A consumer toy brand needs a remote control toy robot for children from three years up, to be made under contract. It is a friendly humanoid in navy with turquoise accents. It travels and turns on smooth indoor floors while its legs visibly step. It talks, sings, lights its eyes and picks up a clap or a voice. Children pose its head and arms by hand, and each pose must stay. Two robots must be able to play in one room. Families won't keep a charger, so robot and remote run on dry cells sold everywhere.

The maker is a plastics moulder with hand assembly lines. Its moulds open in one line, with a side slide only where nothing else works. It has no welding machines.

| Need | Target or limit |
|---|---|
| Yearly volume | 100,000 |
| Robot, arms hanging | 250 to 330 mm high, at most 210 wide and 140 deep |
| Remote | at most 130 x 60 x 35 mm |
| Mass with remote and all cells | at most 750 g |
| Speed | 0.15 to 0.25 m/s |
| Floor ridges cleared | 1 mm |
| Step of one foot past the other, from behind to ahead | at least 20 mm |
| Standing on a slope, fore and aft, arms in any pose | 8 degrees |
| Robot's supply | 4.5 V |
| Cell doors | opened only with a tool; screws stay in the door |
| Head turn | at least 40 degrees each way |
| Arm raised forward from hanging | at least 120 degrees |
| Elbow bend; wrist turn | at least 60 degrees; 75 each way |
| Torque on head and arm joints (ASTM F963) | 0.45 N m |
| Pull on anything a child can grip | 67 N; nothing comes off |
| Stored speech and songs | at least 6 minutes |

---

**What the brief asks of the structure**

The hard loads come from the child, not from driving. A 67 N sideways pull at the floor end of a leg, 92 mm below the hip, is 6.2 N m. The same pull on a palm, about 73 mm below the shoulder axis, is 4.9 N m. Driving needs only millinewton-metres.

**Design decisions**

1. **It rolls, and the rolling makes it step.** True walking would need the trunk to move at least 11 mm sideways at each step to stand over one boot, with powered hips as well. A single rolling base is simple, but its legs would be a statue's. I put a motor and two wheels in each boot. Two motors steer, and slowing each in turn to three quarters of the other's speed pushes one boot past the other. The motors also keep weight low.

2. **Four gear stages.** The wheels are 24 mm across. Each stage has 10 and 28 teeth of module 0.5, so four give 2.8^4 = 61.5 to 1. At an estimated 9,000 rpm under load, the axle turns at 146 rpm and the toy runs at 0.18 m/s. Three stages would give 0.52 m/s, twice the limit. Each boot's tyres carry about 1.4 N and slip at 1.4 N x 0.7 x 12 mm = 12 mN m, while the drive is rated at 30. A crowned heel roller, 53 mm behind the axle, lets the boot turn without dragging a second pair of tyres. The sole stands 1.35 mm off the floor.

3. **Passive legs with a rocker and a link.** The hips swing 12 degrees each way, and a rocker between them makes one leg advance as the other retreats. With 35 mm thighs, a full step carries one boot 4 x 35 x sin 12° = 29 mm past the other, from half of that behind to half ahead. A link behind each thigh, equal and parallel to it, keeps the sole flat. Without it, trunk and thighs would tip over the knees as one body. In the pull test the link carries 67 x 57 / 16.5 = 231 N with the leg upright, and about 250 N at one end of the swing. A moulded 6 mm peg at its upper end would take 250 N x 7.5 mm / 21.2 mm³ = 88 N/mm², and acetal yields at about 65. So a 5 x 20 steel pin is pressed into the link; it takes 250 N x 7.5 mm / 12.3 mm³ = 152 N/mm², and plain steel bears over 250.

4. **The hip pivot takes the leg's whole sideways moment.** It is acetal, 11.2 mm across, in a 13 mm long sleeve, and a 4 x 50 steel shaft steadies both pivots. Its flatted stub is 10.8 x 6.4 mm at the root, with a section modulus of about 104 mm³. The 6.2 N m gives 59 N/mm² against about 65 at yield. That is a thin margin, without the notch at the root; a fillet or a thicker stub has to be worked out. The stub runs through both halves of the thigh, so that neither half carries the moment alone.

5. **Each posing joint gets its own brake.** Friction alone at the shoulder would fade and let a raised arm sink. A twelve-lobed wheel clicks over an acetal leaf instead. A level arm asks 30 g x 40 mm = 12 mN m, and I estimate the click at 65 with friction. Neck, elbows and wrists carry less, so squeezed rubber rings hold them. Every posing joint has a solid stop.

6. **Colour comes from separate mouldings.** Sprayed accents need masks and wear off at the edges. Turquoise ABS trims are cemented on by pegs, most of them 2.8 mm across. Head and trunk shells are 2 mm ABS, and the limbs are about 1.2 to 1.6. The fingers are soft PVC, which bends under a knock.

7. **Three AA cells in the back.** AAA cells are lighter but hold less than half the charge, and a start draws 2.2 A. A step-up converter and a regulator hold the logic at 3.3 V when a start pulls the cells down. Each motor has a resettable fuse that holds 0.5 A and trips at 1 A; a stall takes 1.1 to 1.3 A. On weaker cells a held motor may take too little to trip it, so the controller also reads each motor's current and stops one that takes over 0.5 A for half a second; running takes 0.35 A. Two megabytes of memory hold 8 minutes of sound. The link is a 2.4 GHz radio, so that two sets can be paired apart.

8. **Leads follow the joints.** The motor leads lie in the thigh's seam and pass under the hip cap, so each is fitted with its plug already on. The head's four leads run through the hollow neck. On the main board the plugs differ, except the two motors'.

9. **The remote has two rocking pads and five keys over one silicone mat.** One moulding replaces nine separate switches. Two AA cells lie beneath.

**Making 100,000 a year**

- Shells and trims: injection-moulded ABS, parted on their seams or rims, with screw bosses along the draw.
- Gears, gear cases, wheels, pivots and links: moulded acetal, because they slide or carry load.
- Side slides: only for the neck's bore, the thumb's hole and the cross hole in each shoulder wheel.
- Tyres: TPE, stretched over a ridge on the rim. Visor: polycarbonate. Eye lenses: polystyrene.
- Axles: cold-headed wire, then knurled. The header forms the collar that the output gear is pressed against.
- Cell contacts: stamped from 0.2 mm spring steel. Boards: FR4.
- Bought: size 130 motors, speaker, microphone, switch, plugs, pins, rings and screws.

**Assembly and service**

1. Load motor, pins, gears and axle into each gear case, close it and press on the wheels.
2. Lay the leads in the thigh and close it. Press the steel pin into the link. Close the boot round gear case, sole, thigh, link and roller.
3. Close the pelvis round pivots, shaft and rocker. Push on the legs, then screw on the hip caps over the leads.
4. Build each arm from the hand up to the shoulder wheel.
5. Fit eyes, visor, trims and microphone to the head front, then close the head round the neck.
6. Fit contacts, switch and board to the back. Lay in leaves, arms, head and pelvis, plug in, and close the chest over them.
7. Stack keys, mat and board in the remote. Fit the cells and the doors.

Four screws under the cells open the trunk again. The cemented trims stay on. Nothing is welded.

**Verdict on each target**

- Volume: not shown; every plastic piece is moulded, but cavities, cycle times and assembly hours have to be worked out.
- Robot's size: met; 290.5 high, 187 wide, 122 deep.
- Remote's size: met; 115 x 50 x 30 mm.
- Mass: met by estimate; 557 + 60 + 46 = 663 g.
- Speed: 0.18 m/s worked with both motors at full speed, and (0.18 + 0.135) / 2 = 0.16 while stepping; to be tested on fresh and used cells.
- Ridges: not shown. The sole clears 1.35 mm, or about 1.1 with the play in axle, roller and sole taken up. But to climb 1 mm, a heel roller of 5.5 mm radius needs 1.4 N x tan 35° = 1 N, all that its boot's tyres grip; a larger one has to be tried.
- Step: to be tested; the hips allow 29 mm, but the moves are timed and may end a swing early.
- Slope: to be tested. With the centre of mass 116 mm up and midway in the base, it tips at atan(26.5/116) = 13 degrees. Arms held level forward move it 60 x 40 / 557 = 4 mm and leave about 10. The gears' drag, about 1 N by estimate, must also hold the toy against 5.46 N x sin 8° = 0.76 N.
- Supply: met; 4.5 V.
- Cell doors: met; one captive screw each.
- Ranges: met; head 45 degrees each way, arm 135, elbow 70, wrist 90 each way.
- Holding a pose: to be tested after wear.
- Torque of 0.45 N m: to be tested. At the shoulder it puts about 72 N on the stop key, or 17 N/mm² at its root.
- Pull of 67 N: not shown; every trim and limb has to be tested. By the sums the leg link's pin holds, at 152 N/mm² against 250; the hip's stub, at 59 against about 65, is too close to call; the shoulder wheel's tang and stop key fall short. The neck (67 N x 128 mm = 8.6 N m from the crest) and the thigh's split tube must still be worked out.
- Sound: met; 2 MB gives 8 minutes at 33 kbit/s, against 6.
- Hearing a clap, and two sets in one room: to be tested.

**Weak spots still open**

- A 67 N pull across the hand at the end of the shoulder's swing puts 4.9 N m on a key good for about 1.7. The key would break inside the trunk, though the wheel still holds the arm on. Key and tang must be resized to bear the 4.9 N m, the tang in twist.
- The same pull sideways puts 4.9 N m / 81.4 mm³ = 60 N/mm² on the shoulder wheel's tang, unless the ball's flat leans on the trunk's collar and shares it. Pulled outward and up, square to the 80 mm from its root to the palm, it takes 5.3 N m, or 66. Acetal yields at about 65, so the tang must grow or the collar's share be worked out. The tang is 8.6 x 6.6 mm, on a 10.6 mm journal that holds its corners; at 4.6 mm thick it would take 86.
- The fuse trips only just below a stall on half-used cells. On weaker ones only the controller's cut-out keeps a held wheel from overheating its motor; limit and delay have to be tested.
- The leaf rests bent at about 0.6% strain and may relax; its click has to be measured after warm storage.
- Nothing measures distance or centres the legs. Moves are timed, and the legs stay where they stop.
- The two motor plugs can be swapped, so the final test must include a turn.
- Play time isn't worked out; with everything running, the cells give 1.2 A.

design.py (build123d, millimetres) builds the pieces and their assembly, and ends with product, the parts list, where each made piece names the folder of its shop programs. Its other words: bodies: what moves as one, the first standing still; joins: how the copies of a body hold; joints: a tree, each at 0 in the pose drawn; stops: copies that meet at the end of a range; loops: pins that close a linkage; couples: gears, screws, belts and cables; rolls: how it runs on the floor; cables: drawn only; order: each copy with the way it comes from, and how far; show: about six seconds of the product at work; along: threaded on before the wire is fixed; beside: lies by the product; bends: pressed aside as the other moves; yearly: how many are made in a year; spec: the ratings, loads, sizes and flows of such a product; drives: what moves each axis. Part 1 of 4:

FILE: design.py
"""Cabe Robot: a remote-control toy robot that glides on wheels hidden in its boots, with its remote."""

import math
from bisect import bisect
from collections import namedtuple
from functools import cache
from itertools import accumulate

from build123d import *


# Outlines are lists of corners (u, v) or (u, v, radius). Left is the robot's own, at +x.
DRAFT = 0.6  # on ribs, bosses and bores
SEAT = 0.05  # cement line under a trim
TRIM = 1.4  # thickness of the trims
PEG, PEG_HOLE = 2.8, 2.9  # the trims' pegs
Screw = namedtuple("Screw", "d head high pilot clear boss well floor")
BIG = Screw(2.6, 4.9, 2.16, 2.1, 2.8, 5.4, 5.4, 1.6)  # tapping screw 2.6 with its boss and well
SMALL = Screw(2.2, 4.2, 1.83, 1.75, 2.4, 4.6, 4.7, 1.4)  # tapping screw 2.2
REMOTE_SCREW = SMALL._replace(floor=2)  # it also passes the board
WELL_WALL, SPIGOT = 1.3, 1  # each boss enters the foot of its well
LEAD_IN = 0.4  # chamfer on the mouths of bores and the tips of pegs
WIRE_D = 0.9  # stranded leads
SQUEEZE = 0.2  # of the friction rings in elbows and wrists

# Head, about its centre
HEAD_Z, HEAD_R, HEAD_WALL = 222, 60, 2
HEAD_ARCS = [(HEAD_R, 80, 0), (48, 0, -42), (100, -42, -68)]  # crown, cheek, jaw: radius, from and to in degrees
CREST_Z, CREST_R, CREST_HALF, CREST_RIDGE = 39, 28, 15.5, 1.5
CREST_STRIP = (8, 1, 24)  # half width, height, and degrees to each side of the top
LAMP = [(22.5, 54, 1), (24, 58.5, 1.2), (28.5, 58, 2), (32.5, 52, 1), (30, 50, 1)]  # the nubs beside the crest
VISOR = [(-41, 6, 3.5), (41, 6, 3.5), (41, 35.5, 6), (0, 51, 66), (-41, 35.5, 6)]
VISOR_TILT, VISOR_FOCUS, VISOR_SINK, VISOR_LEDGE = 15, 12, 0.7, 1.5
BROW_PLAN = [(56, -70), (56, -7), (37, -7, 12), (20, -28.5, 10)]
BROW_RISE = 46  # the brow band ends at this angle above the ears' axis
FACE_BAND, FACE_BAND_DIP = [(54.3, -2.5, 1), (54.3, 2.5, 1), (45.5, 10.5, 1)], (43, 4, 4)
MOUTH = [(-47.5, -18, 0.8), (47.5, -18, 0.8), (47, -20.5, 1), (0, -33, 105), (-47, -20.5, 1)]
MOUTH_HOLE, MOUTH_HOLE_D, CHEEK_LINE = (0, -21), 1.6, [(46, -19.5), (59, -12.5), (59, -11.6), (46, -18.6)]
MIC_D, MIC_H, MIC_PITCH, MIC_Y = 6, 2.7, 2.2, -52  # electret capsule 6 x 2.7 behind the mouth's hole
CHIN = [(30.5, -38, 1), (34, -42.5, 2), (22, -51.3, 10), (12, -55.3, 1)]
CHIN_DIP, CHIN_NOTCH = (0, -46, 55), (9, -51.4)
CHIN_BLOCK = [(-8.3, -57.6, 0.8), (8.3, -57.6, 0.8), (8.3, -53.4, 0.8), (-8.3, -53.4, 0.8)]
FACE_PEGS = {"brow": [(-32, 44.5), (32, 44.5)], "band": [(-34, 0.7), (34, 0.7)], "mouth": [(-22, -22.5), (22, -22.5)], "chin": [(-19, -46), (19, -46)]}
EAR_R, EAR_RIM, EAR_TEETH, EAR_HUB, EAR_SPIGOT, EAR_KEY = 22, 4.5, 8, 61.8, 8, -14
EAR_CAP_R, EAR_CAP_H = 9, 4.2
EAR_FLAT, LIP_BREAK = [(54.45, -30), (70, -30), (70, 30), (55.95, 30)], 26  # the back of the head slides out under the ears
EYE = [(7.5, 33, 6), (18.5, 35.5, 7), (35, 17.5, 2.6), (21, 15, 12), (7.5, 22, 6)]
GATE_ROOM, MASK_GATE, LENS_GATE = 0.55, (0, 7.7), (16.2, 34.6)  # the room left for the stub of a neighbour's gate, and where those of mask and lenses stand
EYE_BOARD_Y, EYE_BOARD, EYE_BOARD_Z = -31, (66, 24), 24
EYE_SCREWS = [(0, 16), (0, 31)]
HEAD_SCREWS, HEAD_MEET = [(-46, 22), (46, 22), (-30, -34), (30, -34)], -13
LIP = 1.2  # height of the stepped lip between shells

# Neck, about the head's centre
NECK_D, NECK_HOLE, NECK_BORE, NECK_FLATS, NECK_COLLAR, NECK_FOOT = 14.4, 14.6, 9, 11.6, 22, 17.4
NECK_SHELF, NECK_RING = (-48, -45.6), (12, 1.5)  # the head's upper bearing, and the friction ring in it
NECK_RANGE, NECK_LUG, NECK_LUG_W, NECK_CAP = 45, 12, 6, 3.4  # its stop lug and top flange

# Trunk
TRUNK_WALL, TRUNK_TOP, WAIST_Z = 2, 162, 92.2
CHEST_ROWS = [(103, -38.5, 38.5, -29, 25, 2.6, 0), (132, -41, 41, -30, 26, 2.6, 0), (TRUNK_TOP - 0.2, -39.5, 39.5, -28, 24.5, 2.6, 0)]
CHEST_ENDS = dict(start=(19, "dome"), end=(19, "dome"))
BELLY_ROWS = [(90, -27.5, 27.5, -21.5, 21.5, 3, 0), (100, -30.5, 30.5, -23, 22, 3, 0), (110, -33.5, 33.5, -23.5, 21.5, 3, 0), (122, -35, 35, -23.5, 20.5, 3, 0)]
CHEST_PLATE = [(28, 121, 2), (30, 149.5, 2), (20.5, 157.5, 1), (12.8, 153.5, 1), (12, 135, 20), (8, 123.7, 3)]
CHEST_PLATE_DIP = (0, 119, 200)
CHEST_STUD, CHEST_PEGS = (22, 138), [(-21, 127), (21, 127)]
BREASTBONE = [(-10.8, 135.5, 0.8), (10.8, 135.5, 0.8), (11.3, 145.5, 0.8), (-11.3, 145.5, 0.8)]
BELLY_DISC, RIB_NUB = (13.3, 101.5), (42, 126)
GRILLE, GRILLE_D = [(-6.4, 150.5), (0, 151.5), (6.4, 150.5), (-3.2, 148.3), (3.2, 148.3)], 2
PACK, PACK_Y = [(26, 96, 3), (27.5, 105, 6), (34, 113, 5), (35.5, 147, 6), (26.5, 156.5, 4)], 30  # battery pack on the back
TRUNK_SCREWS, TRUNK_MEET = [(-18.5, 107), (18.5, 107), (-18.5, 147.5), (18.5, 147.5)], -5
SPEAKER_AT, SPEAKER_SCREW, SPEAKER_D, SPEAKER_H = (0, -18, 141), 15.4, 28, 5  # speaker 28 x 5
MAIN_BOARD_Y, MAIN_BOARD_Z, BOARD_T = 6, 127.3, 1.2
MAIN_BOARD = [(13.5, -24, 2), (13.5, -15.5, 1), (25, -15.5, 2), (25, 15.5, 2), (13.5, 15.5, 1), (13.5, 24, 2)]  # its sockets stand on two tabs between the wells
MAIN_SCREWS, MAIN_POSTS = [(x, MAIN_BOARD_Z) for x in (-19.5, 19.5)], [(0, MAIN_BOARD_Z + z) for z in (-16, 16)]
Connector = namedtuple("Connector", "name poles pitch margin front back high mated")
XH2, PH2 = Connector("XH", 2, 2.5, 2.45, 3.4, 2.35, 7, 9.8), Connector("PH", 2, 2, 1.95, 2.8, 1.7, 6, 8)  # JST, top entry
ZH2, ZH4 = (Connector("ZH", poles, 1.5, 1.5, 2.2, 1.3, 4.5, 6) for poles in (2, 4))
SOCKETS = {"supply": (XH2, (0, -19)), "right motor": (PH2, (-8.6, -19.5)), "left motor": (PH2, (8.6, -19.5)), "head": (ZH4, (-5, 20)), "speaker": (ZH2, (6, 20))}  # only the motors' plugs are alike
SWITCH_AT, SWITCH, SWITCH_LEVER, SWITCH_TRAVEL = (28.6, 141), (12.7, 6.9, 8), (4, 3, 4), 4  # slide switch 12.7 x 6.9
WING_ROOT, WING_RISE = (33, 0, 150.5), 22
WING_ROWS = [(-7, -14.5, 14.5, -7.3, 7.8, 2.4, 0), (4, -13, 13, -6.6, 6.2, 2.4, 0), (14, -10, 10, -5.4, 4, 2.4, 0), (23.5, -4.5, 4.5, -2.2, 1.8, 2.3, 0)]
WING_TAB = (2, 4.6)

# Bays for AA cells (IEC LR6: 14.5 across at most, 49.5 to 50.5 long)
CELL_D, CELL_L, CELL_PITCH = 14.3, 50.3, 14.8
BAY_HALF, BAY_DEPTH, BAY_WALL, BAY_Z = 27.2, 14.9, 1.5, 126.3
CELL_STOPS = (25.65, 24.45)  # from the bay's middle, the rails that stop a cell's flat end and its shoulder: a tongue gives 1.7 at most, 0.6% of strain
DOOR_SCREW = (12, 6.8, 1.5)  # captive tapping screw 2.2: its length, and the length and diameter of its waist
DOOR_T, DOOR_SLIDE, DOOR_DIMPLE, DOOR_EARS, DOOR_WEB = 1.6, 1.6, 2, -8, 0.8
CONTACTS = {3: [(-1, 1, 1), (0.5, 1, 2), (-0.5, -1, 2), (1, -1, 1)], 2: [(0, 1, 2), (-0.5, -1, 1), (0.5, -1, 1)]}  # by cells: place in pitches, end, tongues
CONTACT_T, CONTACT_W, CONTACT_H, CONTACT_TAB, CONTACT_HOLE = 0.2, 11, 14.8, (3, 5), 1.5
TAB_R, TAB_SEAT = 0.8, 1.1  # a bridge's tab is bent over in a recess under the floor, which is this thick there
TONGUE_W, TONGUE_ROOT, TONGUE_L, TONGUE_R, TONGUE_GAP = 7, 13.4, 9, 1, 0.6
TONGUE_BEND, TONGUE_FREE = 13, 19  # degrees as it sits on a cell, and as it is stamped, with the tips 48 apart: 2.5 N on the shortest cell, 4.3 N on the longest

# Arms
SHOULDER, SHOULDER_R, SHOULDER_WALL = (56, 0, 139), 13.4, 1.6
SHOULDER_RANGE, ELBOW_RANGE, WRIST_RANGE = (-45, 135), 70, 90
SHOULDER_FACETS = (11.6, 9.3)  # flats on the ball, toward the chest and toward the upper arm
SHOULDER_LAND = 13.1  # a small flat in the armpit takes the gate, away from the faces that rub
JOURNAL, COLLAR_D, COLLAR_IN, TANG = 10.6, 14, 35.8, (8.6, 6.6)  # the tang bears 4.9 N m: 67 N across the palm
SHOULDER_KEY = (3.2, 7.2, 2.2)  # width, reach and length of the key that stops the arm
DETENT_X, DETENT_R, DETENT_DEPTH, DETENT_LOBES = 28, 8, 0.5, 12
LEAF, LEAF_NOSE, LEAF_PRELOAD, LEAF_X, LEAF_SPAN = (7.4, 32, 1.6), 1.5, 0.5, 30.7, 28  # it clicks at 65 mN m; a level arm asks 12; on its two supports it rests at 0.6% of strain
LEAF_RAMP, LEAF_GUIDE = (4.5, 2.6), 5  # the chest's ramp, long and deep, lifts the leaf's free end, which the arm pushes down 1.1 to 2.1; the back's cheeks reach to this y
UPPER_ARM, UPPER_ARM_R, UPPER_ARM_END, SPLAY = 29.5, 9.7, 6, 42
ARM_BAND, ARM_PANEL = 13.6, (6.4, 10.5)  # top of the sleeve's band; width and foot of the panel in it
ELBOW_R = 8.7
ELBOW_LINK_T, ELBOW_SHANK, ELBOW_LEAN, ELBOW_EYE = 8, 8, 27, 11  # the link's neck bears 3.7 N m each way: 67 N across the palm
ELBOW_PIN, ELBOW_RING, ELBOW_CHEEK = (3, 14), (4, 1.5), 3.2
ELBOW_POCKET = [(1.9, 5.1, 0.5), (3.1, 4.5, 0.5), (4.4, 7.4, 2), (4.4, 16, 1), (0.9, 16, 0.5), (0.9, 22, 0.8), (-0.9, 22, 0.8), (-0.9, 14.6, 1), (3.1, 11, 2), (3.1, 7.6, 2)]  # cored from both sides
ARM_WALL, CUFF_Z = 1.5, -43.5  # heights on the forearm are from the elbow
FOREARM = [(7.3, -2), (7.3, -9.3, 1), (12, -11, 5), (15.4, -20.5, 30), (17.4, -33, 60), (18, CUFF_Z - 2)]
FOREARM_SCREWS, FOREARM_DIAL, FOREARM_LINE = [(0, -16), (0, -31)], (0, -16.5), [(8, -13), (8.7, -13), (13.2, -44), (12.5, -44)]
FOREARM_PLATE, FOREARM_PEGS = [(-10, -40, 2), (10, -40, 2), (9.3, -24.8, 7), (-9.3, -24.8, 7)], [(-5.6, -35.5), (5.6, -35.5)]
FOREARM_BULKHEAD, FOREARM_GUSSETS = (-10, -8.6), [(-4.6, -14), (0, -15), (4.6, -14)]  # they carry the elbow's moment from the neck into the cuff; each gusset's place and foot
WRIST_D, WRIST_RING, WRIST_LUG, LUG_W = 10, (10, 1.5), 10.5, 4
PALM = [(15.5, 0), (14.8, -8, 14), (11, -15.7, 4), (0, -15.7)]
FINGER_ROWS = [(0, -3.7, 3.7, -2.9, 2.9, 2.3, 0), (7, -3.2, 4.4, -2.9, 2.9, 2.3, 0), (13, -0.8, 6.6, -2.8, 2.8, 2.3, 0), (20, 2.6, 9, -2.5, 2.5, 2.2, 0)]
THUMB_ROWS = [(-4, -3.7, 3.7, -2.8, 2.8, 2.3, 0), (4, -4, 4, -2.9, 2.9, 2.3, 0), (12, -3.8, 3.8, -2.9, 2.9, 2.3, 0), (22, -3.2, 3.2, -2.5, 2.5, 2.2, 0)]
FINGERS = [(-6.8, 25), (0, 0), (6.8, -12)]  # place across the palm, and spread in degrees
KNUCKLES = (12, 16)
FINGER_PEG, THUMB_Z, THUMB_LEAN, THUMB_STAND = 3.2, -6.5, 26, 3.1
THUMB_SOCKET, THUMB_PEG = -9.7, 5  # bottom of its socket from the wrist's axis, and length of its peg

# Pelvis and legs
HIP_Z, LEG_X, THIGH, HIP_RANGE = 92, 33, 35, 12
LINK_AT = (16.5, 87)  # upper pivot of the link that keeps the sole flat
PELVIS_X, PELVIS_WALL = 25.5, 1.5
PELVIS_MID = [(-21, 80, 2.5), (22, 80, 2.5), (22, HIP_Z, 2), (-21, HIP_Z, 2)]
PELVIS_SIDE = [(-9, 81.5, 2.5), (20.5, 81.5, 2.5), (20.5, HIP_Z - 0.3, 2), (-9, HIP_Z - 0.3, 2)]
TOWER = [(-7.5, 84, 2), (7.5, 84, 2), (7.5, 99.6, 7), (-7.5, 99.6, 7)]  # the pelvis inside the belly
CROTCH = [(0, 72.5), (4, 72.5, 5), (17, 81), (0, 81)]
PELVIS_SCREWS = [(-9.7, 88), (9.7, 88)]
BELT, BELT_END, BELT_PEGS = [(-30, 91.8), (-30, 84), (0, 80.5, 150), (30, 84), (30, 91.8)], -12, [(0, 86.5)]
BELT_RIVET = (19, 87.5)
PIVOT_D, PIVOT_FLATS, PIVOT_TIP, CROSS_SHAFT = 11.2, 6.4, 3.7, (4, 50)  # the stub runs through both halves of the thigh and bears 6 N m
PIVOT_KEY, SLEEVE_D = (3, 8, 18), 14.4  # width, reach and end of its stop key, and its bearing in the pelvis
ROCKER_Z, ROCKER_ARM, ROCKER_BALL, SPINDLE = 84.5, 9, 4.4, 5
ROCKER_HUB, ROCKER_NECK, FORK_L = 6.6, 3, 5.2
HUB_R, HUB_END, HIP_FLOOR = 7.1, 6.2, 1.4  # the thigh's head, and the floors of thigh and cap under the hip screw
WIRE_WAY = (4.2, 5.45, 0.8)  # channels in the thigh's seam, before and behind the stub: from, to, depth in each half
THIGH_R, THIGH_WALL, THIGH_RING_Z = 7, 1.4, 75
KNEE_PEG, TRUNNION = 5.6, 3.9  # the thigh's pegs and the link's lower ones
HIP_CAP = [(0, 9.2), (10.7, 9, 7.5), (11, -7)]
LINK_T, LINK_W, LINK_EYE = 3.4, 5, 7
LINK_PIN, LINK_GRIP, LINK_BOSS = (5, 20), 12, (8.4, 5.5)  # the link's upper pin, of steel; the depth of its bore in the pelvis; width and reach of the link's boss round it
LINK_SLEEVE = [(10, 93), (10, 87), (18, 79), (25, 79), (25, 93)]  # it fills the pelvis's rear corner round that pin
LINK_WEB = 0.9  # ties each bearing of the link's lower pegs to the boot's roof

# Boots; each outline is given at the seam and at the flat side
BOOT_X, BOOT_WALL, BOOT_Z = 22, 1.5, 2.9
FOOT_MID = [(-45, BOOT_Z, 4), (37.5, BOOT_Z, 3), (36.5, 40, 6), (-19, 41, 30), (-45, 34.5, 15)]
FOOT_SIDE = [(-36, 6, 3), (29, 6, 3), (28.5, 29.5, 4), (-15, 30, 20), (-35, 26, 8)]  # the toe clears the stretched tyres by 0.7 at the end of their float
SHIN_MID = [(-21, 26, 3), (34.5, 26, 3), (31.5, 56.5, 5), (-17.5, 67, 5)]
SHIN_SIDE = [(-11, 28, 3), (25, 28, 3), (23, 54, 4), (-9, 62.5, 4)]
SHIN_X, SHIN_LEAN = 23.6, 4.6  # half width at the floor's level, and its taper in degrees
KNEE_COLLAR, KNEE_COLLAR_Z, KNEE_COLLAR_LEAN = (30, 33), (58, 70), 18
TOE_RIBS, SHIN_GROOVES, INSTEP_LINE = [(8.5, 11), (12.3, 13), (16.1, 13), (19.9, 10)], (48, 51.5, 55, 58.5), -27  # each rib's height and half width
SHIN_TRIM = [(-17, 42.2, 0.5), (30, 42.2), (30, 55), (13, 64.6, 12), (-13, 64.6, 0.5), (-13, 62.2, 0.5), (6, 62.2, 1.5), (6, 45, 1.5), (-17, 45, 0.5)]
SHIN_PEGS, SHIN_PEG = [(0, 43.6), (0, 63.3)], 1.8
TOE_TRIM, TOE_TRIM_X, TOE_PEGS = [(-45.5, 7.5, 4), (-10, 7.5, 3), (-14, 25.5, 6), (-45.5, 25.5, 8)], 17, [(-26, 16), (-17, 16)]
ANKLE, ANKLE_R, ANKLE_H = (15, 17), 6.5, 3.4
CASE_EARS, EAR_PILOT, BOOT_SCREW = [(-9, 39), (26.8, 26)], 4.4, (23.5, 43)
SOLE, SOLE_T, SOLE_HOOKS = [(20, -43, 16), (20, 36.3, 7)], 1.5, (-37.5, 19.5)
ROLLER_Y, ROLLER_R, ROLLER_W, ROLLER_PIN = 29, 5.5, 10, (2, 32)

# Wheel drive: four spur stages, 61.5 to 1
MODULE, PINION_TEETH, WHEEL_TEETH, SHIFT, BACKLASH = 0.5, 10, 28, 0.35, 0.1
AXLE_Y, AXLE_D, AXLE_L, TYRE_R, RIM_R, WHEEL_X, WHEEL_W, TREADS = -24, 3, 37.6, 12, 9.5, 17, 4.6, 24
TRAIN_ANGLES = (30, 15, 0, 0)  # from the axle to the motor, each shaft behind the one before
GEAR_T, GEAR_PINION, GEAR_STEP, GEAR_PIN, OUTPUT_T, PINION_L = 2.2, 5, 4.8, (2, 16), 3.6, 4.2
GEAR_RECESS = (2.4, 5, 0.5)  # radii and depth of the ring that sinks the gate under the wheel's running face
AXLE_END_D, AXLE_CHAMFER, AXLE_COLLAR, HUB_FLOOR = 2.6, 0.3, (4.4, 1), 1  # the output gear is pressed up to the collar, each wheel down to its hub's floor
AXLE_BORE, TYRE_STRETCH = AXLE_D + 0.2, 0.6  # the tyres are moulded this much under their rims
CASE_WALL, CASE_FLOOR, MOTOR_X, CASE_ROOFS = 1.2, 0.7, 8.7, (13.1, 18)
CASE = [(-31.8, 4.3, 7.6), (-3.5, 4.3, 4), (5, 8.5, 4), (20.6, 8.5, 3), (20.6, 30, 3), (-2, 33.3, 8), (-27, 28.3, 4), (-31.8, 20, 7.6)]
CASE_SCREWS = [(-6.5, 7.3), (-1.9, 30), (-24.5, 25.5)]
MOTOR_D, MOTOR_FLATS, MOTOR_L, MOTOR_SHAFT, MOTOR_TAB = 20.1, 15.1, 25, (2, 9), 6.6  # size 130

# Remote, lying on the floor
REMOTE_AT, REMOTE_TURN = (158, -8, 0), 3
LOBE_X, LOBE_R, REMOTE_H, REMOTE_SEAM, REMOTE_WALL = 33.5, 24, 26.2, 14, 1.8
REMOTE_MIDDLE = [(-23, -24, 6), (23, -24, 6), (21.5, 26, 6), (-21.5, 26, 6)]
KEY_FIELD = [(-18, -19.5, 2), (18, -19.5, 2), (9, 0, 20), (17, 21, 2), (-17, 21, 2), (-9, 0, 20)]
LOZENGE, LOZENGE_LINES = [(6.8, -4.9, 1), (10.2, 0, 1), (6.8, 4.9, 1)], (6, 8.6, 0.9)  # grooves round and beside the middle key
LOBE_RING, LOBE_LINES, LOBE_SEAMS, PAD_DIMPLES = 17, (-105, 105, 170, 190), (-60, -20, 20, 60), 8.4  # grooves on each lobe: a ring, short rays, and rays that run down its side
REMOTE_SCREWS, REMOTE_BOARD, REMOTE_BOARD_Z = [(x, y) for x in (-45, 45) for y in (-12.5, 12.5)], (97, 32), 18
PAD_R, PAD_H, PAD_REACH, PAD_ROCK, PAD_PIN = 13, 4, 9, 5, 2.4
KEY = [(-4.5, -5, 0.8), (1, -5, 0.8), (6, 2, 1), (4.5, 5, 0.8), (-4.5, 5, 0.8)]
KEY_AT, MIDDLE_KEY, KEY_H, KEY_FLANGE, KEY_TRAVEL = (7.2, 11.5), (10, 4.6), 4.4, 1.2, 0.8
MAT_T, DOME_H, DOME_D, PILL_GAP = 1, 2.4, 7.4, 0.6  # a pill closes 0.2 before its key or pad ends its travel

KNEE_Z = HIP_Z - THIGH
ELBOW = (SHOULDER[0] + UPPER_ARM * math.sin(math.radians(SPLAY)), 0, SHOULDER[2] - UPPER_ARM * math.cos(math.radians(SPLAY)))
CENTRES = MODULE * (PINION_TEETH + WHEEL_TEETH) / 2
SHAFTS = list(accumulate(TRAIN_ANGLES, lambda p, a: (p[0] + CENTRES * math.cos(math.radians(a)), p[1] + CENTRES * math.sin(math.radians(a))), initial=(AXLE_Y, TYRE_R)))
GEAR_X = [CASE_FLOOR + 0.2 + k * GEAR_STEP for k in range(3)]
OUTPUT_X = GEAR_X[0] + AXLE_COLLAR[1]
LEAF_Z = SHOULDER[2] - DETENT_R + DETENT_DEPTH + LEAF_PRELOAD - LEAF_NOSE - LEAF[2]
MAT_Z = REMOTE_BOARD_Z + BOARD_T
KEY_Z = MAT_Z + MAT_T + DOME_H
REMOTE_ROOF = KEY_Z + KEY_FLANGE
KEYS = [(x * KEY_AT[0], y * KEY_AT[1]) for x, y in ((1, 1), (-1, -1), (-1, 1), (1, -1), (0, 0))]
DOMES = KEYS + [(-LOBE_X, PAD_REACH), (-LOBE_X, -PAD_REACH), (LOBE_X - PAD_REACH, 0), (LOBE_X + PAD_REACH, 0)]
BAY = Plane((0, PACK_Y - DOOR_T - BAY_DEPTH, BAY_Z), x_dir=(-1, 0, 0), z_dir=(0, 1, 0))  # on each bay's floor: y along the cells, z toward the door
REMOTE_BAY = Plane((0, 0, DOOR_T + BAY_DEPTH), x_dir=(0, 1, 0), z_dir=(0, 0, -1))
Door = namedtuple("Door", "along across ears turn screw")  # half sizes along and across its slide, the line of its tab and screw, its turn on the bay, the screw's place
DOORS = {3: Door(3 * CELL_PITCH / 2 + 0.1, BAY_HALF, DOOR_EARS, 0, 26.4), 2: Door(BAY_HALF, CELL_PITCH + 0.1, 0, 90, 32.4)}  # by cells
WING = Location(WING_ROOT, (0, -WING_RISE, 0))
UPRIGHT = Plane((0, 0, 0), x_dir=(0, 0, 1), z_dir=(0, 1, 0))  # for bodies lofted up z and parted across y
CUT, KEEP = Mode.SUBTRACT, Mode.INTERSECT


# ---------------------------------------------------------------- Features


def tan(degrees):
    return math.tan(math.radians(degrees))


def polar(r, degrees):
    return r * math.cos(math.radians(degrees)), r * math.sin(math.radians(degrees))


def level(axis, at=0):
    """The plane across an axis; on it, (u, v) are the two other coordinates in the order x, y, z."""
    return {"x": Plane.YZ.offset(at), "y": Plane.XZ.offset(-at), "z": Plane.XY.offset(at)}[axis]


def rect(u0, u1, v0, v1, r=0):
    return [(u0, v0, r), (u1, v0, r), (u1, v1, r), (u0, v1, r)]


def oblong(wide, high, r=0, at=(0, 0)):
    return rect(at[0] - wide / 2, at[0] + wide / 2, at[1] - high / 2, at[1] + high / 2, r)


def flipped(corners, side=-1):
    return [(side * c[0], *c[1:]) for c in corners]


def both(corners):
    """A symmetric outline from its left half."""
    return corners + flipped(corners)[::-1]


def outline(corners, grow=0):
    """A closed wire through the corners, rounded by their radii and moved out by grow."""
    points = [Vector(c[0], c[1]) for c in corners]
    turn = math.copysign(1, sum(a.cross(b).Z for a, b in zip(points, points[1:] + points[:1])))
    arcs = []
    for k, (point, corner) in enumerate(zip(points, corners)):
        a, b = (point - points[k - 1]).normalized(), (points[(k + 1) % len(points)] - point).normalized()
        bend = math.atan2(a.cross(b).Z, a.dot(b)) * turn
        out = Vector(a.Y + b.Y, -a.X - b.X).normalized() * turn
        point += out * (grow / math.cos(bend / 2))
        r = max(corner[2] + grow * math.copysign(1, bend), 0.25) if corner[2:] and corner[2] else 0
        run, sag = r * math.tan(abs(bend) / 2), math.copysign(r / math.cos(bend / 2) - r, bend)
        arcs.append((point - a * run, point - out * sag, point + b * run))
    edges = []
    for arc, after in zip(arcs, arcs[1:] + arcs[:1]):
        if (arc[0] - arc[2]).length > 1e-6:
            edges.append(Edge.make_three_point_arc(*arc))
        edges.append(Edge.make_line(arc[2], after[0]))
    return Wire(edges)


def prism(axis, corners, a, b, draft=0, grow=0):
    """An outline extruded along an axis from a to b; it widens on the way by the draft."""
    first, last = level(axis, a) * outline(corners, grow), level(axis, b) * outline(corners, grow + abs(b - a) * tan(draft))
    if draft:
        return Solid.make_loft([first, last], ruled=True)
    return Solid.extrude(Face(first), level(axis, b).origin - level(axis, a).origin)


def pin(axis, at, d, a, b, draft=0):
    """A round feature along an axis from a, where it is d across, to b."""
    start, end = (level(axis, w).from_local_coords(at) for w in (a, b))
    place = Plane(start, x_dir=level(axis).x_dir + level(axis).y_dir * 0.7, z_dir=end - start)
    if draft:
        return Solid.make_cone(d / 2, d / 2 + abs(b - a) * tan(draft), abs(b - a), place)
    return Solid.make_cylinder(d / 2, abs(b - a), place)


def lead_in(axis, at, d, mouth, way, size=LEAD_IN):
    """The chamfer of a bore that runs that way from its mouth."""
    return pin(axis, at, d + 2 * size + 0.2, mouth - way * 0.1, mouth + way * (size + 0.2), -45)


def pointed(axis, at, d, root, tip, size=LEAD_IN):
    """A peg with a chamfered tip."""
    shoulder = tip - math.copysign(size, tip - root)
    return pin(axis, at, d, root, shoulder).fuse(pin(axis, at, d, shoulder, tip, -45))


def spun(corners, start=0, arc=360, at=Plane.XY):
    """A profile (radius, height) revolved about the z of a plane."""
    return at * Solid.revolve(Face(Plane.XZ * outline(corners)), arc, Axis.Z).rotate(Axis.Z, start)


def half_spun(corners, side):
    """The half of a revolved body that lies toward side * y."""
    return spun(corners, 90 - 90 * side, 180)


def inset(profile, wall):
    """An open profile (radius, height) that runs downward, moved in by a wall."""
    points, moved = [Vector(c[0], c[1]) for c in profile], []
    ways = [(b - a).normalized() for a, b in zip(points, points[1:])]
    for point, corner, a, b in zip(points, profile, ways[:1] + ways, ways + ways[-1:]):
        shift = Vector(a.Y + b.Y, -a.X - b.X) * (wall / (1 + a.dot(b)))
        radius = [max(corner[2] + wall * math.copysign(1, a.cross(b).Z), 0.3)] if corner[2:] else []
        moved.append((point.X + shift.X if corner[0] else 0, point.Y + shift.Y, *radius))
    return moved


def closed(profile):
    """An open profile, closed along the axis."""
    return [(0, profile[0][1])] * bool(profile[0][0]) + profile + [(0, profile[-1][1])] * bool(profile[-1][0])


def one(shapes):
    return shapes[0].fuse(*shapes[1:]) if shapes[1:] else shapes[0]


def beyond(axis, at, side):
    """All that lies on one side of a plane."""
    return prism(axis, oblong(700, 700), at, at + side * 350)


def boss(axis, at, meet, end, screw):
    return pin(axis, at, screw.boss, meet, end, DRAFT)


def pilot(axis, at, meet, end, screw):
    return pin(axis, at, screw.pilot, meet, end, -DRAFT)


def well_wall(axis, at, meet, end, screw, spigot=SPIGOT, draft=DRAFT):
    return pin(axis, at, screw.well + 2 * WELL_WALL, meet - math.copysign(spigot, end - meet), end, draft)


def well(axis, at, meet, end, screw, spigot=SPIGOT, draft=DRAFT):
    """The well for a screw's head, its clearance hole, and the socket for the boss."""
    way = math.copysign(1, end - meet)
    holes = [pin(axis, at, screw.well, meet + way * screw.floor, end, draft), pin(axis, at, screw.clear, meet - way, meet + way * 2)]
    return one(holes + [pin(axis, at, screw.boss + 0.15, meet, meet - way * 1.5, 4)] * bool(spigot))


def front_of(skin, at):
    """Where the point (x, z) of the front view lies on a body."""
    return min((hit[0] for hit in skin.find_intersection_points(Axis((at[0], -200, at[1]), (0, 1, 0)))), key=lambda p: p.Y)


def stud(skin, at, profile):
    """A low round relief, square to the front of a body."""
    point, normal = min(skin.find_intersection_points(Axis((at[0], -200, at[1]), (0, 1, 0))), key=lambda hit: hit[0].Y)
    return spun(closed(profile), 100, at=Plane(point, x_dir=normal.cross(Vector(0, 0, 1)), z_dir=normal))


def fan(skin, corners, centre=(0, 0, 0), tilt=0, grow=0):
    """The cone from a centre through an outline laid on the front of a body: it cuts edges square to the surface."""
    centre, look = Vector(centre), Vector(0, -1, tan(tilt)).normalized()
    rays = [[front_of(skin, tuple(edge @ (k / 6))[:2]) - centre for k in range(7)] for edge in outline(corners, grow).order_edges()]
    return Solid.make_loft([Wire([Edge.make_spline([centre + r * (far / r.dot(look)) for r in ray], parameters=list(range(7))) for ray in rays]) for far in (6, 66)], ruled=True)


def pegs(skin, places, d=PEG, deep=2.6):
    """Pegs along y behind a trim; skin is the middle of its thickness."""
    return [pin("y", at, d - 0.08, front_of(skin, at).Y + deep + TRIM / 2, front_of(skin, at).Y - 5, DRAFT) & skin for at in places]


def pillow(middle, flat, half, side=1, grow=0, n=3.2, lean=0):
    """A crowned half body, lofted along x from its outline at the seam to the smaller one of its flat side."""
    fine = [(math.sin(k * math.pi / 400) ** (2 / n), 1 - math.cos(k * math.pi / 400) ** (2 / n)) for k in range(199)]
    run = [0, *accumulate(math.hypot(2 * (b[0] - a[0]), b[1] - a[1]) for a, b in zip(fine, fine[1:]))]
    sections = []
    for k in range(11):
        i = min(bisect(run, run[-1] * k / 10), len(run) - 1)
        part = (run[-1] * k / 10 - run[i - 1]) / (run[i] - run[i - 1])
        t, f = ((a + (b - a) * part) / end for a, b, end in zip(fine[i - 1], fine[i], fine[-1]))
        corners = [tuple(p + (q - p) * (0.9 * f + 0.1 * t) for p, q in zip(a, b)) for a, b in zip(middle, flat)]
        place = Plane((side * t * (half + grow), 0, 0), x_dir=(0, 1, 0), z_dir=(1, 0, side * t * tan(lean)))
        sections.append(place * outline(corners, grow - 0.25 * t))
    return Solid.make_loft(sections)


def section(x, y0, y1, z0, z1, n, mid, slope, side):
    """The outline across X at x: y0 to y1 wide at height mid, z0 to z1 high. n: 2 an ellipse, 3 full, 6 nearly square; (above, below) if they differ. Both halves lean in from mid by slope, the draft."""
    y, half, edges = (y0 + y1) / 2, (y1 - y0) / 2, []
    for high, power in zip((z1 - mid, z0 - mid), n if isinstance(n, tuple) else (n, n)):
        if abs(high) < 1e-6:
            edges.append(Edge.make_line((x, y1, mid), (x, y0, mid)))
            continue
        lean = min(slope * abs(high), 0.6 * half)
        turns = [k * math.pi / 400 for k in range(401)]
        rise = [abs(math.sin(t)) ** (2 / power) if 0 < k < 400 else 0 for k, t in enumerate(turns)]
        fine = [Vector(x, y + (half - lean * r) * math.copysign(abs(math.cos(t)) ** (2 / power), math.cos(t)), mid + high * r) for t, r in zip(turns, rise)]
        run = [0, *accumulate((b - a).length for a, b in zip(fine, fine[1:]))]
        spots = [(bisect(run, s := run[-1] * k / 12) - 1, s) for k in range(1, 12)]
        points = [fine[0], *(fine[i] + (fine[i + 1] - fine[i]) * ((s - run[i]) / (run[i + 1] - run[i])) for i, s in spots), fine[-1]]
        ways = [Vector(0, -lean, way * high).normalized() * (run[-1] / 12) for way in (1, -1)]
        edges.append(Edge.make_spline(points, ways, parameters=list(range(13)), scale=False))
    return Wire([edges[side < 0], Edge.make_line((x, y0, mid), (x, y1, mid))] if side else edges)


def rounded(s, depth, how):
    """Rows that close the end s over depth: a "dome", a barrel about "y" or "z" (which narrows at its tip, for draft), or "flat" with an edge of that radius."""
    x, y0, y1, z0, z1, n, mid = s
    y, out = (y0 + y1) / 2, []
    for f in (0.12, 0.2, 0.3, 0.4, 0.5, 0.6, 0.7, 0.8, 0.87, 0.93, 0.97, 0.99, 1):
        fy, fz = {"dome": (f, f), "y": (1, f), "z": (f, 1 - (1 - f) ** 4 * 1.3), "flat": (1, 1)}[how]
        edge = abs(depth) * (1 - f) * (how == "flat")
        out.append((x + depth * (1 - math.sqrt(1 - f * f)), y + (y0 - y) * fy + edge, y + (y1 - y) * fy - edge, mid + (z0 - mid) * fz + edge, mid + (z1 - mid) * fz - edge, n, mid))
    return out


def even(rows):
    """Rows at even steps, on curves that pass through the given ones and never overshoot them: a loft through uneven sections bulges."""
    flat = [(*r[:5], *(r[5] if isinstance(r[5], tuple) else (r[5], r[5])), r[6]) for r in rows]
    steps = [math.hypot(b[0] - a[0], max(abs(v - u) for u, v in zip(a[1:5], b[1:5]))) for a, b in zip(flat, flat[1:])]
    rates = [[(v - u) / h for u, v in zip(a, b)] for a, b, h in zip(flat, flat[1:], steps)]
    slopes = [rates[0], *([2 * p * q / (p + q) if p * q > 0 else 0 for p, q in zip(a, b)] for a, b in zip(rates, rates[1:])), rates[-1]]
    out, count = [], min(max(round(sum(steps) / 15), 20), 40)
    for i in range(count):
        s, k = i * sum(steps) / (count - 1), 0
        while k < len(steps) - 1 and s > steps[k]:
            s, k = s - steps[k], k + 1
        t, h = s / steps[k], steps[k]
        r = [(1 + 2 * t) * (1 - t) ** 2 * a + t * (1 - t) ** 2 * h * p + t * t * (3 - 2 * t) * b + t * t * (t - 1) * h * q for a, b, p, q in zip(flat[k], flat[k + 1], slopes[k], slopes[k + 1])]
        out.append((*r[:5], (r[5], r[6]), r[7]))
    return out


def laid(rows, wall, start, end, past):
    rows = [(*r[:5], r[5] if len(r) > 5 else 2.5, r[6] if len(r) > 6 else (r[3] + r[4]) / 2) for r in rows]
    if wall:
        slope = lambda k, i: (rows[min(k + 1, len(rows) - 1)][i] - rows[max(k - 1, 0)][i]) / (rows[min(k + 1, len(rows) - 1)][0] - rows[max(k - 1, 0)][0])
        rows = [(r[0], *(r[i] + wall * math.hypot(1, slope(k, i)) * (1 if i % 2 else -1) for i in range(1, 5)), *r[5:]) for k, r in enumerate(rows)]
    for way, how in ((1, start), (-1, end)):
        first, rest = (rows[0], rows[1:]) if way > 0 else (rows[-1], rows[-2::-1])
        first = (first[0] + way * (wall if how else -past * bool(wall)), *first[1:])
        rows = ((rounded(first, way * max(how[0] - wall, 1), how[1]) if how else [first]) + rest)[::way]
    return even(rows)


def body(rows, wall=0.0, start=None, end=None, side=0, past=1.0, draft=1.5, at=Plane.XY):
    """A smooth solid along X through rows (x, y0, y1, z0, z1, n, mid); n and mid may be left off; mid = z0 (a flat bottom) is for solid bodies with square or dome ends only.
    start, end: (depth, "dome", "y", "z" or "flat") closes that end inside the first or last x, round or with an edge radius, and the next row lies further in than depth; None cuts it square and leaves it open.
    With wall: the room inside, which runs past an open end. side: 1 or -1 gives only what lies above or below mid; a room then reaches 1 past it, so that a half shell is the one less the other. at: where X, Y and Z lie."""
    rows = [(*r[:6], r[6] - side * bool(wall)) for r in laid(rows, wall, start, end, past)]
    near = [(rows[max(k - 1, 0)], rows[min(k + 1, len(rows) - 1)]) for k in range(len(rows))]
    steep = [min(math.hypot(1, max(abs(b[1] - a[1]), abs(b[2] - a[2])) / (b[0] - a[0])), 4) for a, b in near]
    return Solid.make_loft([at * section(*r, math.tan(math.radians(draft)) * s, side) for r, s in zip(rows, steep)])


# ---------------------------------------------------------------- Head


def head_profile(grow):
    points, centre = [], Vector(0, 0)
    for k, (r, start, end) in enumerate(HEAD_ARCS):
        centre += Vector(polar(HEAD_ARCS[k - 1][0] - r, start)) * bool(k)
        steps = round(r * (start - end) / 500)
        points += [centre + Vector(polar(r + grow, start + (end - start) * i / steps)) for i in range(bool(k), steps + 1)]
    ends = [Vector(0, points[0].Y + 0.3), Vector(0, points[-1].Y - 0.3)]
    return Face(Wire([Edge.make_line(ends[0], points[0]), Edge.make_spline(points), Edge.make_line(points[-1], ends[1]), Edge.make_line(ends[1], ends[0])]))


@cache
def head_skin(grow=0, start=180):
    """Half of the helmet's ball: the front, from start = 0 the back, and from 270 the left side."""
    return Solid.revolve(Plane.XZ * head_profile(grow), 180, Axis.Z).rotate(Axis.Z, start)


def head_layer(low, high, start=180):
    return head_skin(high, start) - head_skin(low, start)


def visor_fan(grow):
    return fan(head_skin(), VISOR, (0, 0, VISOR_FOCUS), VISOR_TILT, grow)


def head_lip(low, high, tall):
    """The stepped lip along the seam, broken at crest, ears and neck."""
    band = head_profile(high) - head_profile(low)
    left = Solid.extrude(Plane.XZ * band.faces()[0], (0, tall, 0)) - beyond("x", 21 + low / 2, -1) - prism("y", rect(0, 70, -LIP_BREAK - low / 2, LIP_BREAK + low / 2), -1, 3)
    return left.solids() + [s.mirror(Plane.YZ) for s in left.solids()]


def head_shell(side, inside):
    """What both halves of the helmet share."""
    about_x = Plane((0, 0, CREST_Z), x_dir=(0, 0, 1), z_dir=(1, 0, 0))
    top = [(0, CREST_HALF + 6), (12, CREST_HALF + 6), (CREST_R + CREST_RIDGE, CREST_HALF, 0.6), (CREST_R + CREST_RIDGE, CREST_HALF - 2, 0.6), (CREST_R, CREST_HALF - 2.8)]
    room = [(0, CREST_HALF + 3.9), (12, CREST_HALF + 3.9), (CREST_R - HEAD_WALL, CREST_HALF - 1, 1)]
    crest, crest_room = (spun(p + [(c[0], -c[1], *c[2:]) for c in p[::-1]], 90 + 90 * side, 180, about_x) for p in (top, room))
    half, high, arc = CREST_STRIP
    strip = spun([(CREST_R - 0.5, -half - 0.5), (CREST_R + high, -half), (CREST_R + high, half), (CREST_R - 0.5, half + 0.5)], -arc * (side > 0), arc, about_x)
    start = 90 - 90 * side
    shelf = prism("y", rect(-50, 50, *NECK_SHELF), 0, side * 50, DRAFT)
    with BuildPart() as shell:
        add([head_skin(0, start), crest, strip])
        add([prism("y", flipped(LAMP, s), 0, side * 2.6, -12) for s in (-1, 1)])
        add(head_skin(-HEAD_WALL, start).fuse(crest_room).cut(shelf, *inside), mode=CUT)
        add([pin("z", (0, 0), NECK_HOLE, -65, -40), pin("x", (0, 0), EAR_SPIGOT + 0.1, -70, 70)], mode=CUT)
        add([pin("x", (0, EAR_KEY), PEG_HOLE, s * 52, s * 70) for s in (-1, 1)], mode=CUT)
    return shell.part


@cache
def make_head_front():
    with BuildPart() as front:
        add(head_shell(-1, [boss("y", at, HEAD_MEET, -50, BIG) for at in HEAD_SCREWS] + [pin("y", MOUTH_HOLE, MIC_D + 2.6, MIC_Y + MIC_H, -58, DRAFT)]))
        add([pin("y", MOUTH_HOLE, MIC_D + 0.1, MIC_Y, MIC_Y + MIC_H + 1, DRAFT), lead_in("y", MOUTH_HOLE, MIC_D + 0.1, MIC_Y + MIC_H, -1), pin("y", MOUTH_HOLE, MOUTH_HOLE_D + 0.4, MIC_Y + 1, -65, DRAFT)], mode=CUT)  # the microphone's seat
        add((prism("y", CHIN_BLOCK, 0, -30, -1) & head_skin(2.2)) - head_skin(-1) - pin("z", (0, 0), NECK_COLLAR - 3, -65, -40))
        add(visor_fan(0.2) - head_skin(-VISOR_SINK), mode=CUT)  # the visor's ledge
        add(visor_fan(-VISOR_LEDGE), mode=CUT)
        add(prism("y", oblong(4, 2 * GATE_ROOM, 0, MASK_GATE), -56, -HEAD_R, 3), mode=CUT)
        add([prism("y", flipped(CHEEK_LINE, s), -45, -16, -DRAFT / 2) - head_skin(-0.5) for s in (-1, 1)], mode=CUT)
        add([pilot("y", at, HEAD_MEET, front_of(head_skin(-HEAD_WALL), at).Y + 1.5, BIG) for at in HEAD_SCREWS], mode=CUT)
        add([pin("y", at, PEG - 0.1, front_of(head_skin(), at).Y + 12, -65, DRAFT) for places in FACE_PEGS.values() for at in places], mode=CUT)
        add(head_lip(-HEAD_WALL + 0.12, -1, LIP))
    return front.part


@cache
def make_head_back():
    walls = [well_wall("y", at, HEAD_MEET, 50, BIG) for at in HEAD_SCREWS]
    stop = polar(NECK_LUG, 90 - NECK_RANGE)[0] + NECK_LUG_W / 2
    stops = [prism("y", flipped(rect(stop + 0.05, stop + 2.45, NECK_SHELF[1] - 1, NECK_SHELF[1] + NECK_CAP), s), 4, 45, DRAFT) for s in (-1, 1)]  # the neck's stops
    flats = lambda wall: [prism("y", flipped(EAR_FLAT, s), 0, 35, DRAFT, wall) for s in (-1, 1)]
    with BuildPart() as back:
        add(head_shell(1, walls + stops + flats(HEAD_WALL)))
        add(flats(0), mode=CUT)
        add([wall & beyond("y", 0, -1) for wall in walls])
        add([well("y", at, HEAD_MEET, 55, BIG) for at in HEAD_SCREWS], mode=CUT)
        add(head_lip(-HEAD_WALL - 0.5, -0.85, LIP + 0.15), mode=CUT)
    return back.part


def face_trim(region, name):
    with BuildPart() as trim:
        add(head_layer(SEAT, SEAT + TRIM) & region)
        add(pegs(head_skin(TRIM / 2), FACE_PEGS[name], deep=4 if name == "brow" else 2.6))
    return trim.part


@cache
def make_brow_band():
    above = prism("x", [(0, 0), (-polar(90, BROW_RISE)[0], polar(90, BROW_RISE)[1]), (0, 90)], -80, 80)
    ears = [pin("x", (0, 0), (EAR_R + 1) * 2 * 40 / 55, s * 40, s * 70, math.degrees(math.atan((EAR_R + 1) / 55))) for s in (-1, 1)]
    return face_trim((prism("z", both(BROW_PLAN), 5, 70) & above).cut(visor_fan(1), *ears), "brow")


@cache
def make_face_band():
    x, z, r = FACE_BAND_DIP
    return face_trim(fan(head_skin(), both(FACE_BAND)) - prism("y", rect(-x, x, z, 30, r), -20, -70), "band")


@cache
def make_mouth_plate():
    with BuildPart() as mouth:
        add(face_trim(fan(head_skin(), MOUTH, tilt=-25), "mouth"))
        add(pin("y", MOUTH_HOLE, MOUTH_HOLE_D, -40, -65), mode=CUT)
    return mouth.part


@cache
def make_chin_guard():
    x, z = CHIN_NOTCH
    notch = prism("z", rect(-x, x, front_of(head_skin(), (0, z)).Y, 10), -40, -70)
    return face_trim(fan(head_skin(), [CHIN_DIP] + both(CHIN), tilt=-55).cut(notch, *[beyond("x", s * (CHIN[1][0] - 0.5), s) for s in (-1, 1)]), "chin")


@cache
def make_ear_ring():
    gaps = [prism("x", oblong(2 * EAR_R + 4, 3), 40, 70).rotate(Axis.X, (k + 0.5) * 360 / EAR_TEETH) for k in range(EAR_TEETH // 2)]
    rim = pin("x", (0, 0), 2 * EAR_R + 0.4, 45, 70, -2.5).cut(pin("x", (0, 0), 2 * (EAR_R - EAR_RIM), 45, 70, 1), *gaps)
    with BuildPart() as ring:
        add(head_skin(SEAT + TRIM, 270) & pin("x", (0, 0), 2 * EAR_R + 0.8, 45, 70, -1))
        add(head_skin(3, 270) & rim)
        add(pin("x", (0, 0), 2 * EAR_CAP_R + 1, 55, EAR_HUB))
        add(head_skin(SEAT, 270), mode=CUT)
        add(pin("x", (0, EAR_KEY), PEG, 55.6, 58.8))
        add(pin("x", (0, 0), EAR_SPIGOT + 0.1, 50, 70), mode=CUT)
    return ring.part


@cache
def make_ear_cap():
    dome = [(0, EAR_CAP_H), (EAR_CAP_R - 2, EAR_CAP_H - 0.5, 2), (EAR_CAP_R - 0.02, 1), (EAR_CAP_R, 0)]
    with BuildPart() as cap:
        add(spun(closed(dome)))
        add(spun([(0, EAR_CAP_H - 1.5), (EAR_CAP_R - 3.4, EAR_CAP_H - 2, 1), (EAR_CAP_R - 1.6, 0), (0, 0)]), mode=CUT)
        add(pin("z", (0, 0), EAR_SPIGOT - 0.1, -4.5, EAR_CAP_H - 1, DRAFT))
        add(pin("z", (0, 0), EAR_SPIGOT - 2.5, -4.5, EAR_CAP_H - 1.6, -DRAFT), mode=CUT)
    return cap.part


@cache
def make_visor():
    with BuildPart() as visor:
        add(head_layer(SEAT - VISOR_SINK, 0.9))
        add(visor_fan(0), mode=KEEP)
    return visor.part


@cache
def make_eye_mask():
    """A black plate behind the visor, with a light box for each eye."""
    face = -VISOR_SINK - SEAT
    with BuildPart() as mask:
        add(head_layer(face - 1.4, face) & visor_fan(-VISOR_LEDGE - 0.15))
        boxes = [prism("y", flipped(EYE, s), EYE_BOARD_Y, -60, DRAFT, 0.6) for s in (-1, 1)]
        add([part & head_skin(face - 0.5) for part in boxes + [boss("y", at, EYE_BOARD_Y, -60, SMALL) for at in EYE_SCREWS]])
        add([prism("y", flipped(EYE, s), EYE_BOARD_Y, -60, -DRAFT, -0.5) for s in (-1, 1)], mode=CUT)
        add([prism("y", flipped(EYE, s), -30, -65, 0, -0.15) - head_skin(face - 1.15) for s in (-1, 1)], mode=CUT)  # the lenses' seats
        add([prism("y", flipped(oblong(3, 2 * GATE_ROOM, 0, LENS_GATE), s), -30, -65) - head_skin(face - 1.15) for s in (-1, 1)], mode=CUT)
        add([pilot("y", at, EYE_BOARD_Y, EYE_BOARD_Y - 15, SMALL) for at in EYE_SCREWS], mode=CUT)
    return mask.part


@cache
def make_left_eye_lens():
    with BuildPart() as lens:
        add(head_layer(-VISOR_SINK - 1.15, -VISOR_SINK - SEAT))
        add(prism("y", EYE, -30, -65, 0, -0.2), mode=KEEP)
    return lens.part


def make_right_eye_lens():
    return mirror(make_left_eye_lens(), Plane.YZ)


def neck_blank():
    """A spool, still without its bore, keyed in the trunk; the head turns on it."""
    r, top, groove = NECK_D / 2, TRUNK_TOP - HEAD_Z, sum(NECK_SHELF) / 2
    flange = lambda low, high, out: [(r, low), (out, low + (out - r) * 0.05), (out, high - (out - r) * 0.05), (r, high)]
    root, cap, w = NECK_RING[0] / 2 + 0.05, NECK_SHELF[1] + 0.2, NECK_LUG_W / 2
    with BuildPart() as neck:
        add(spun([(0, top - 4.6), *flange(top - 4.2, top - 2.3, NECK_FOOT / 2), *flange(top + 0.05, top + 1.8, NECK_COLLAR / 2), (r, groove - 1.05), (root, groove - 0.95),
                  (root, groove + 0.95), (r, groove + 1.05), *flange(cap, cap + NECK_CAP, 9.5), (0, cap + NECK_CAP + 0.4)]))
        add([prism("z", rect(-9, 9, s * NECK_FLATS / 2, s * 9), top - 2.3, top + 0.05) for s in (-1, 1)], mode=CUT)  # its flats
        add([prism("y", rect(r + 0.05, NECK_COLLAR, top, top + GATE_ROOM), 0, s * NECK_COLLAR / 2, DRAFT) for s in (-1, 1)], mode=CUT)  # the collar clears the trunk's gates
        add(prism("z", both([(w + 0.1, r - 1), (w, NECK_LUG + w, w - 0.1)]), cap + 0.1, cap + NECK_CAP - 0.1) & prism("y", oblong(20, NECK_CAP - 0.5, 0, (0, cap + NECK_CAP / 2)), NECK_LUG + w + 1, 0, DRAFT))  # stop lug
    return neck.part


def neck_bore():
    return pin("z", (0, 0), NECK_BORE - 0.2, NECK_SHELF[1] + NECK_CAP + 2, TRUNK_TOP - HEAD_Z - 30, DRAFT)


@cache
def make_neck():
    with BuildPart() as neck:
        add(neck_blank())
        add(neck_bore(), mode=CUT)
    return neck.part


# ---------------------------------------------------------------- Cell bays


DOOR_BOSS = BAY_DEPTH - DOOR_DIMPLE + SMALL.floor - DOOR_SCREW[1]  # the screw's thread starts at this height; above it, a slot lets the loosened screw slide with the door

def bay_block(cells):
    """What stands inside a shell round its bay: walls, floor, the door's ledge and the boss for its screw."""
    along, _, ears, turn, x = DOORS[cells]
    top, screw = BAY_DEPTH + DOOR_T, (x, ears)
    walls = prism("z", oblong(cells * CELL_PITCH + 0.2, 2 * BAY_HALF, 0.5), -BAY_WALL, top, DRAFT, BAY_WALL)
    ledge = [prism("z", door_outline(cells, DOOR_SLIDE), BAY_DEPTH - 1.4, top, 0, 1.35),
             prism("z", oblong(11.4, 9.8, 4.5, (screw[0] + DOOR_SLIDE / 2, ears)), BAY_DEPTH - DOOR_DIMPLE - 1.3, top, 1), boss("z", screw, 0.4, top, SMALL),
             prism("z", oblong(5.3 + DOOR_SLIDE, 5.3, 2.6, (x + DOOR_SLIDE / 2, ears)), DOOR_BOSS - 1.3, top, DRAFT), prism("z", rect(along + 1, x, ears - 1.8, ears + 1.8), 0.7, top, DRAFT)]
    return [walls] + [part.rotate(Axis.Z, turn) for part in ledge]


def door_outline(cells, slide=0):
    along, across, ears, _, x = DOORS[cells]
    a, b, tab, screw = along + 1.2, across + 1.2, along + 5.3, x + 4 + slide
    return [(-a, -b, 1), (a + slide, -b, 1), (a + slide, ears - 4.8, 0.6), (screw, ears - 4.8, 3.5), (screw, ears + 4.8, 3.5), (a + slide, ears + 4.8, 0.6), (a + slide, b, 1),
            (-a, b, 1), (-a, ears + 4.8, 0.6), (-tab, ears + 4.8, 0.8), (-tab, ears - 4.8, 0.8), (-a, ears - 4.8, 0.6)]


def bay_room(cells):
    """The bay with its contact slots, and the door's recess."""
    along, _, ears, turn, x = DOORS[cells]
    top, screw = BAY_DEPTH + DOOR_T + 1, (x, ears)
    edges = [(k - cells / 2) * CELL_PITCH + 0.1 * ((k == cells) - (k == 0)) for k in range(cells + 1)]
    rails = lambda end: [(u, end * CELL_STOPS[end == (-1) ** k]) for k in range(cells) for u in edges[k:k + 2]]
    room = [prism("z", rails(-1) + rails(1)[::-1], 0, top, DRAFT)]
    for place, end, tongues in CONTACTS[cells]:
        u, wide = place * CELL_PITCH, CONTACT_W + (tongues - 1) * CELL_PITCH
        room += [prism("z", oblong(wide + 0.2, CONTACT_T + 0.15, 0, (u, end * (BAY_HALF - CONTACT_T / 2 - 0.05))), 0, top, DRAFT),
                 prism("z", oblong(wide - 2.8, 4, 0, (u, end * (BAY_HALF - 2.2))), 0, top, DRAFT),
                 prism("z", oblong(CONTACT_TAB[0] + 0.6, 1.2, 0, (u, end * (BAY_HALF - 0.57))), -2, 0.01)]
        room += [prism("z", oblong(CONTACT_TAB[0] + 1.4, CONTACT_TAB[1] + 0.4, 0, (u, end * (BAY_HALF - CONTACT_TAB[1] / 2))), -TAB_SEAT, -2, 5)] * (tongues == 2)
    recess = [prism("z", door_outline(cells, DOOR_SLIDE), BAY_DEPTH, top, 0, 0.15), pilot("z", screw, DOOR_BOSS, 1.6, SMALL),
              prism("z", oblong(2.7 + DOOR_SLIDE, 2.7, 1.3, (x + DOOR_SLIDE / 2, ears)), DOOR_BOSS, top, DRAFT),
              prism("z", oblong(7.3 + DOOR_SLIDE, 7.3, 3.6, (screw[0] + DOOR_SLIDE / 2, ears)), BAY_DEPTH - DOOR_DIMPLE, top),
              prism("z", rect(-along - 5.45, -along - 2, ears - 3.2, ears + 3.2), BAY_DEPTH - 2, top), prism("z", rect(-along - 7.2, -along - 2, ears - 3.2, ears + 3.2), BAY_DEPTH - 2, BAY_DEPTH - 0.2)]
    return room + [part.rotate(Axis.Z, turn) for part in recess]


def door(cells):
    """A door that slides its tab under the shell, and is then screwed."""
    along, _, ears, _, screw = DOORS[cells]
    with BuildPart() as lid:
        add(prism("z", door_outline(cells), 0, DOOR_T))
        with BuildSketch(Plane.XY.offset(0.3)):
            with Locations((-along - 4.5, ears)):
                Rectangle(1.6, 6)
        extrude(amount=-1.1)
        with BuildSketch(Plane.XY.offset(-0.35)):
            with Locations((-along - 5.25, ears)):
                Rectangle(3.1, 6)
        extrude(amount=-1.2)
        add(pin("z", (screw, ears), 7, -DOOR_DIMPLE, 0.5))
        add(well("z", (screw, ears), -DOOR_DIMPLE, 3, SMALL, 0), mode=CUT)
        with BuildSketch(Plane.XY.offset(-DOOR_DIMPLE)):  # the screw taps its way through this web; then its waist turns free in it, and its thread keeps it in the door
            with Locations((screw, ears)):
                Circle(SMALL.d)
                Circle(SMALL.pilot / 2, mode=CUT)
        extrude(amount=DOOR_WEB)
    return lid.part


def make_battery_door():
    return door(3)


def make_remote_door():
    return door(2)


TONGUE_ARC = math.radians(TONGUE_BEND) * (TONGUE_R + CONTACT_T / 2)


def contact_outline(tongues):
    half, tab = (CONTACT_W + (tongues - 1) * CELL_PITCH) / 2, CONTACT_TAB[0] / 2
    lug = [(-tab, 0, 0.3), (-tab, -CONTACT_TAB[1], 1), (tab, -CONTACT_TAB[1], 1), (tab, 0, 0.3)]
    return [(-half, 0, 0.8), *lug, (half, 0, 0.8), (half, CONTACT_H, 0.8), (-half, CONTACT_H, 0.8)]


def tongue_slot(x):
    """The U that frees a tongue."""
    w, g, tip, top = TONGUE_W / 2, TONGUE_GAP, TONGUE_ROOT - TONGUE_ARC - TONGUE_L, TONGUE_ROOT + 0.3
    half = [(w + g, tip - g, 0.6), (w + g, top, 0.25), (w, top, 0.25), (w, tip, 0.3)]
    return [(x + u, v, r) for u, v, r in both(half)]


def tongue_places(tongues):
    return [(k - (tongues - 1) / 2) * CELL_PITCH for k in range(tongues)]


def contact_hole(tongues):
    return (0, 1.6 - CONTACT_TAB[1]) if tongues == 1 else (0, CONTACT_H / 2)


def contact(tongues):
    """A plate that slides into the bay's slot, with a lanced tongue for each cell."""
    with BuildPart() as plate:
        add(prism("z", contact_outline(tongues), 0, CONTACT_T))
        add(pin("z", contact_hole(tongues), CONTACT_HOLE, -1, 1), mode=CUT)
        for x in tongue_places(tongues):
            add([prism("z", tongue_slot(x), -1, 1), prism("z", rect(x - TONGUE_W / 2 - 0.2, x + TONGUE_W / 2 + 0.2, TONGUE_ROOT - TONGUE_ARC - TONGUE_L - 0.2, TONGUE_ROOT), -1, 1)], mode=CUT)
            fold = Axis((x, TONGUE_ROOT, CONTACT_T + TONGUE_R), (-1, 0, 0))
            root = Face(level("y", TONGUE_ROOT) * outline(rect(x - TONGUE_W / 2, x + TONGUE_W / 2, 0, CONTACT_T)))
            leaf = [(x - TONGUE_W / 2, TONGUE_ROOT), (x - TONGUE_W / 2, TONGUE_ROOT - TONGUE_L, 0.3), (x + TONGUE_W / 2, TONGUE_ROOT - TONGUE_L, 0.3), (x + TONGUE_W / 2, TONGUE_ROOT)]
            add([Solid.revolve(root, TONGUE_BEND, fold), prism("z", leaf, 0, CONTACT_T).rotate(fold, TONGUE_BEND)])
    return plate.part


def make_end_contact():
    return contact(1)


def make_bridge_contact():
    """Its tab passes through the bay's floor and is bent over behind it."""
    (wide, long), start = CONTACT_TAB, TAB_R - TAB_SEAT
    fold, rest = Axis((0, start, CONTACT_T + TAB_R), (-1, 0, 0)), long - math.pi / 2 * (TAB_R + CONTACT_T / 2)
    with BuildPart() as plate:
        add(contact(2))
        add(beyond("y", start, -1), mode=CUT)
        add(Solid.revolve(Face(level("y", start) * outline(rect(-wide / 2, wide / 2, 0, CONTACT_T))), 90, fold))
        add(prism("z", [(-wide / 2, start), (-wide / 2, -rest, 1), (wide / 2, -rest, 1), (wide / 2, start)], 0, CONTACT_T).rotate(fold, 90))
    return plate.part
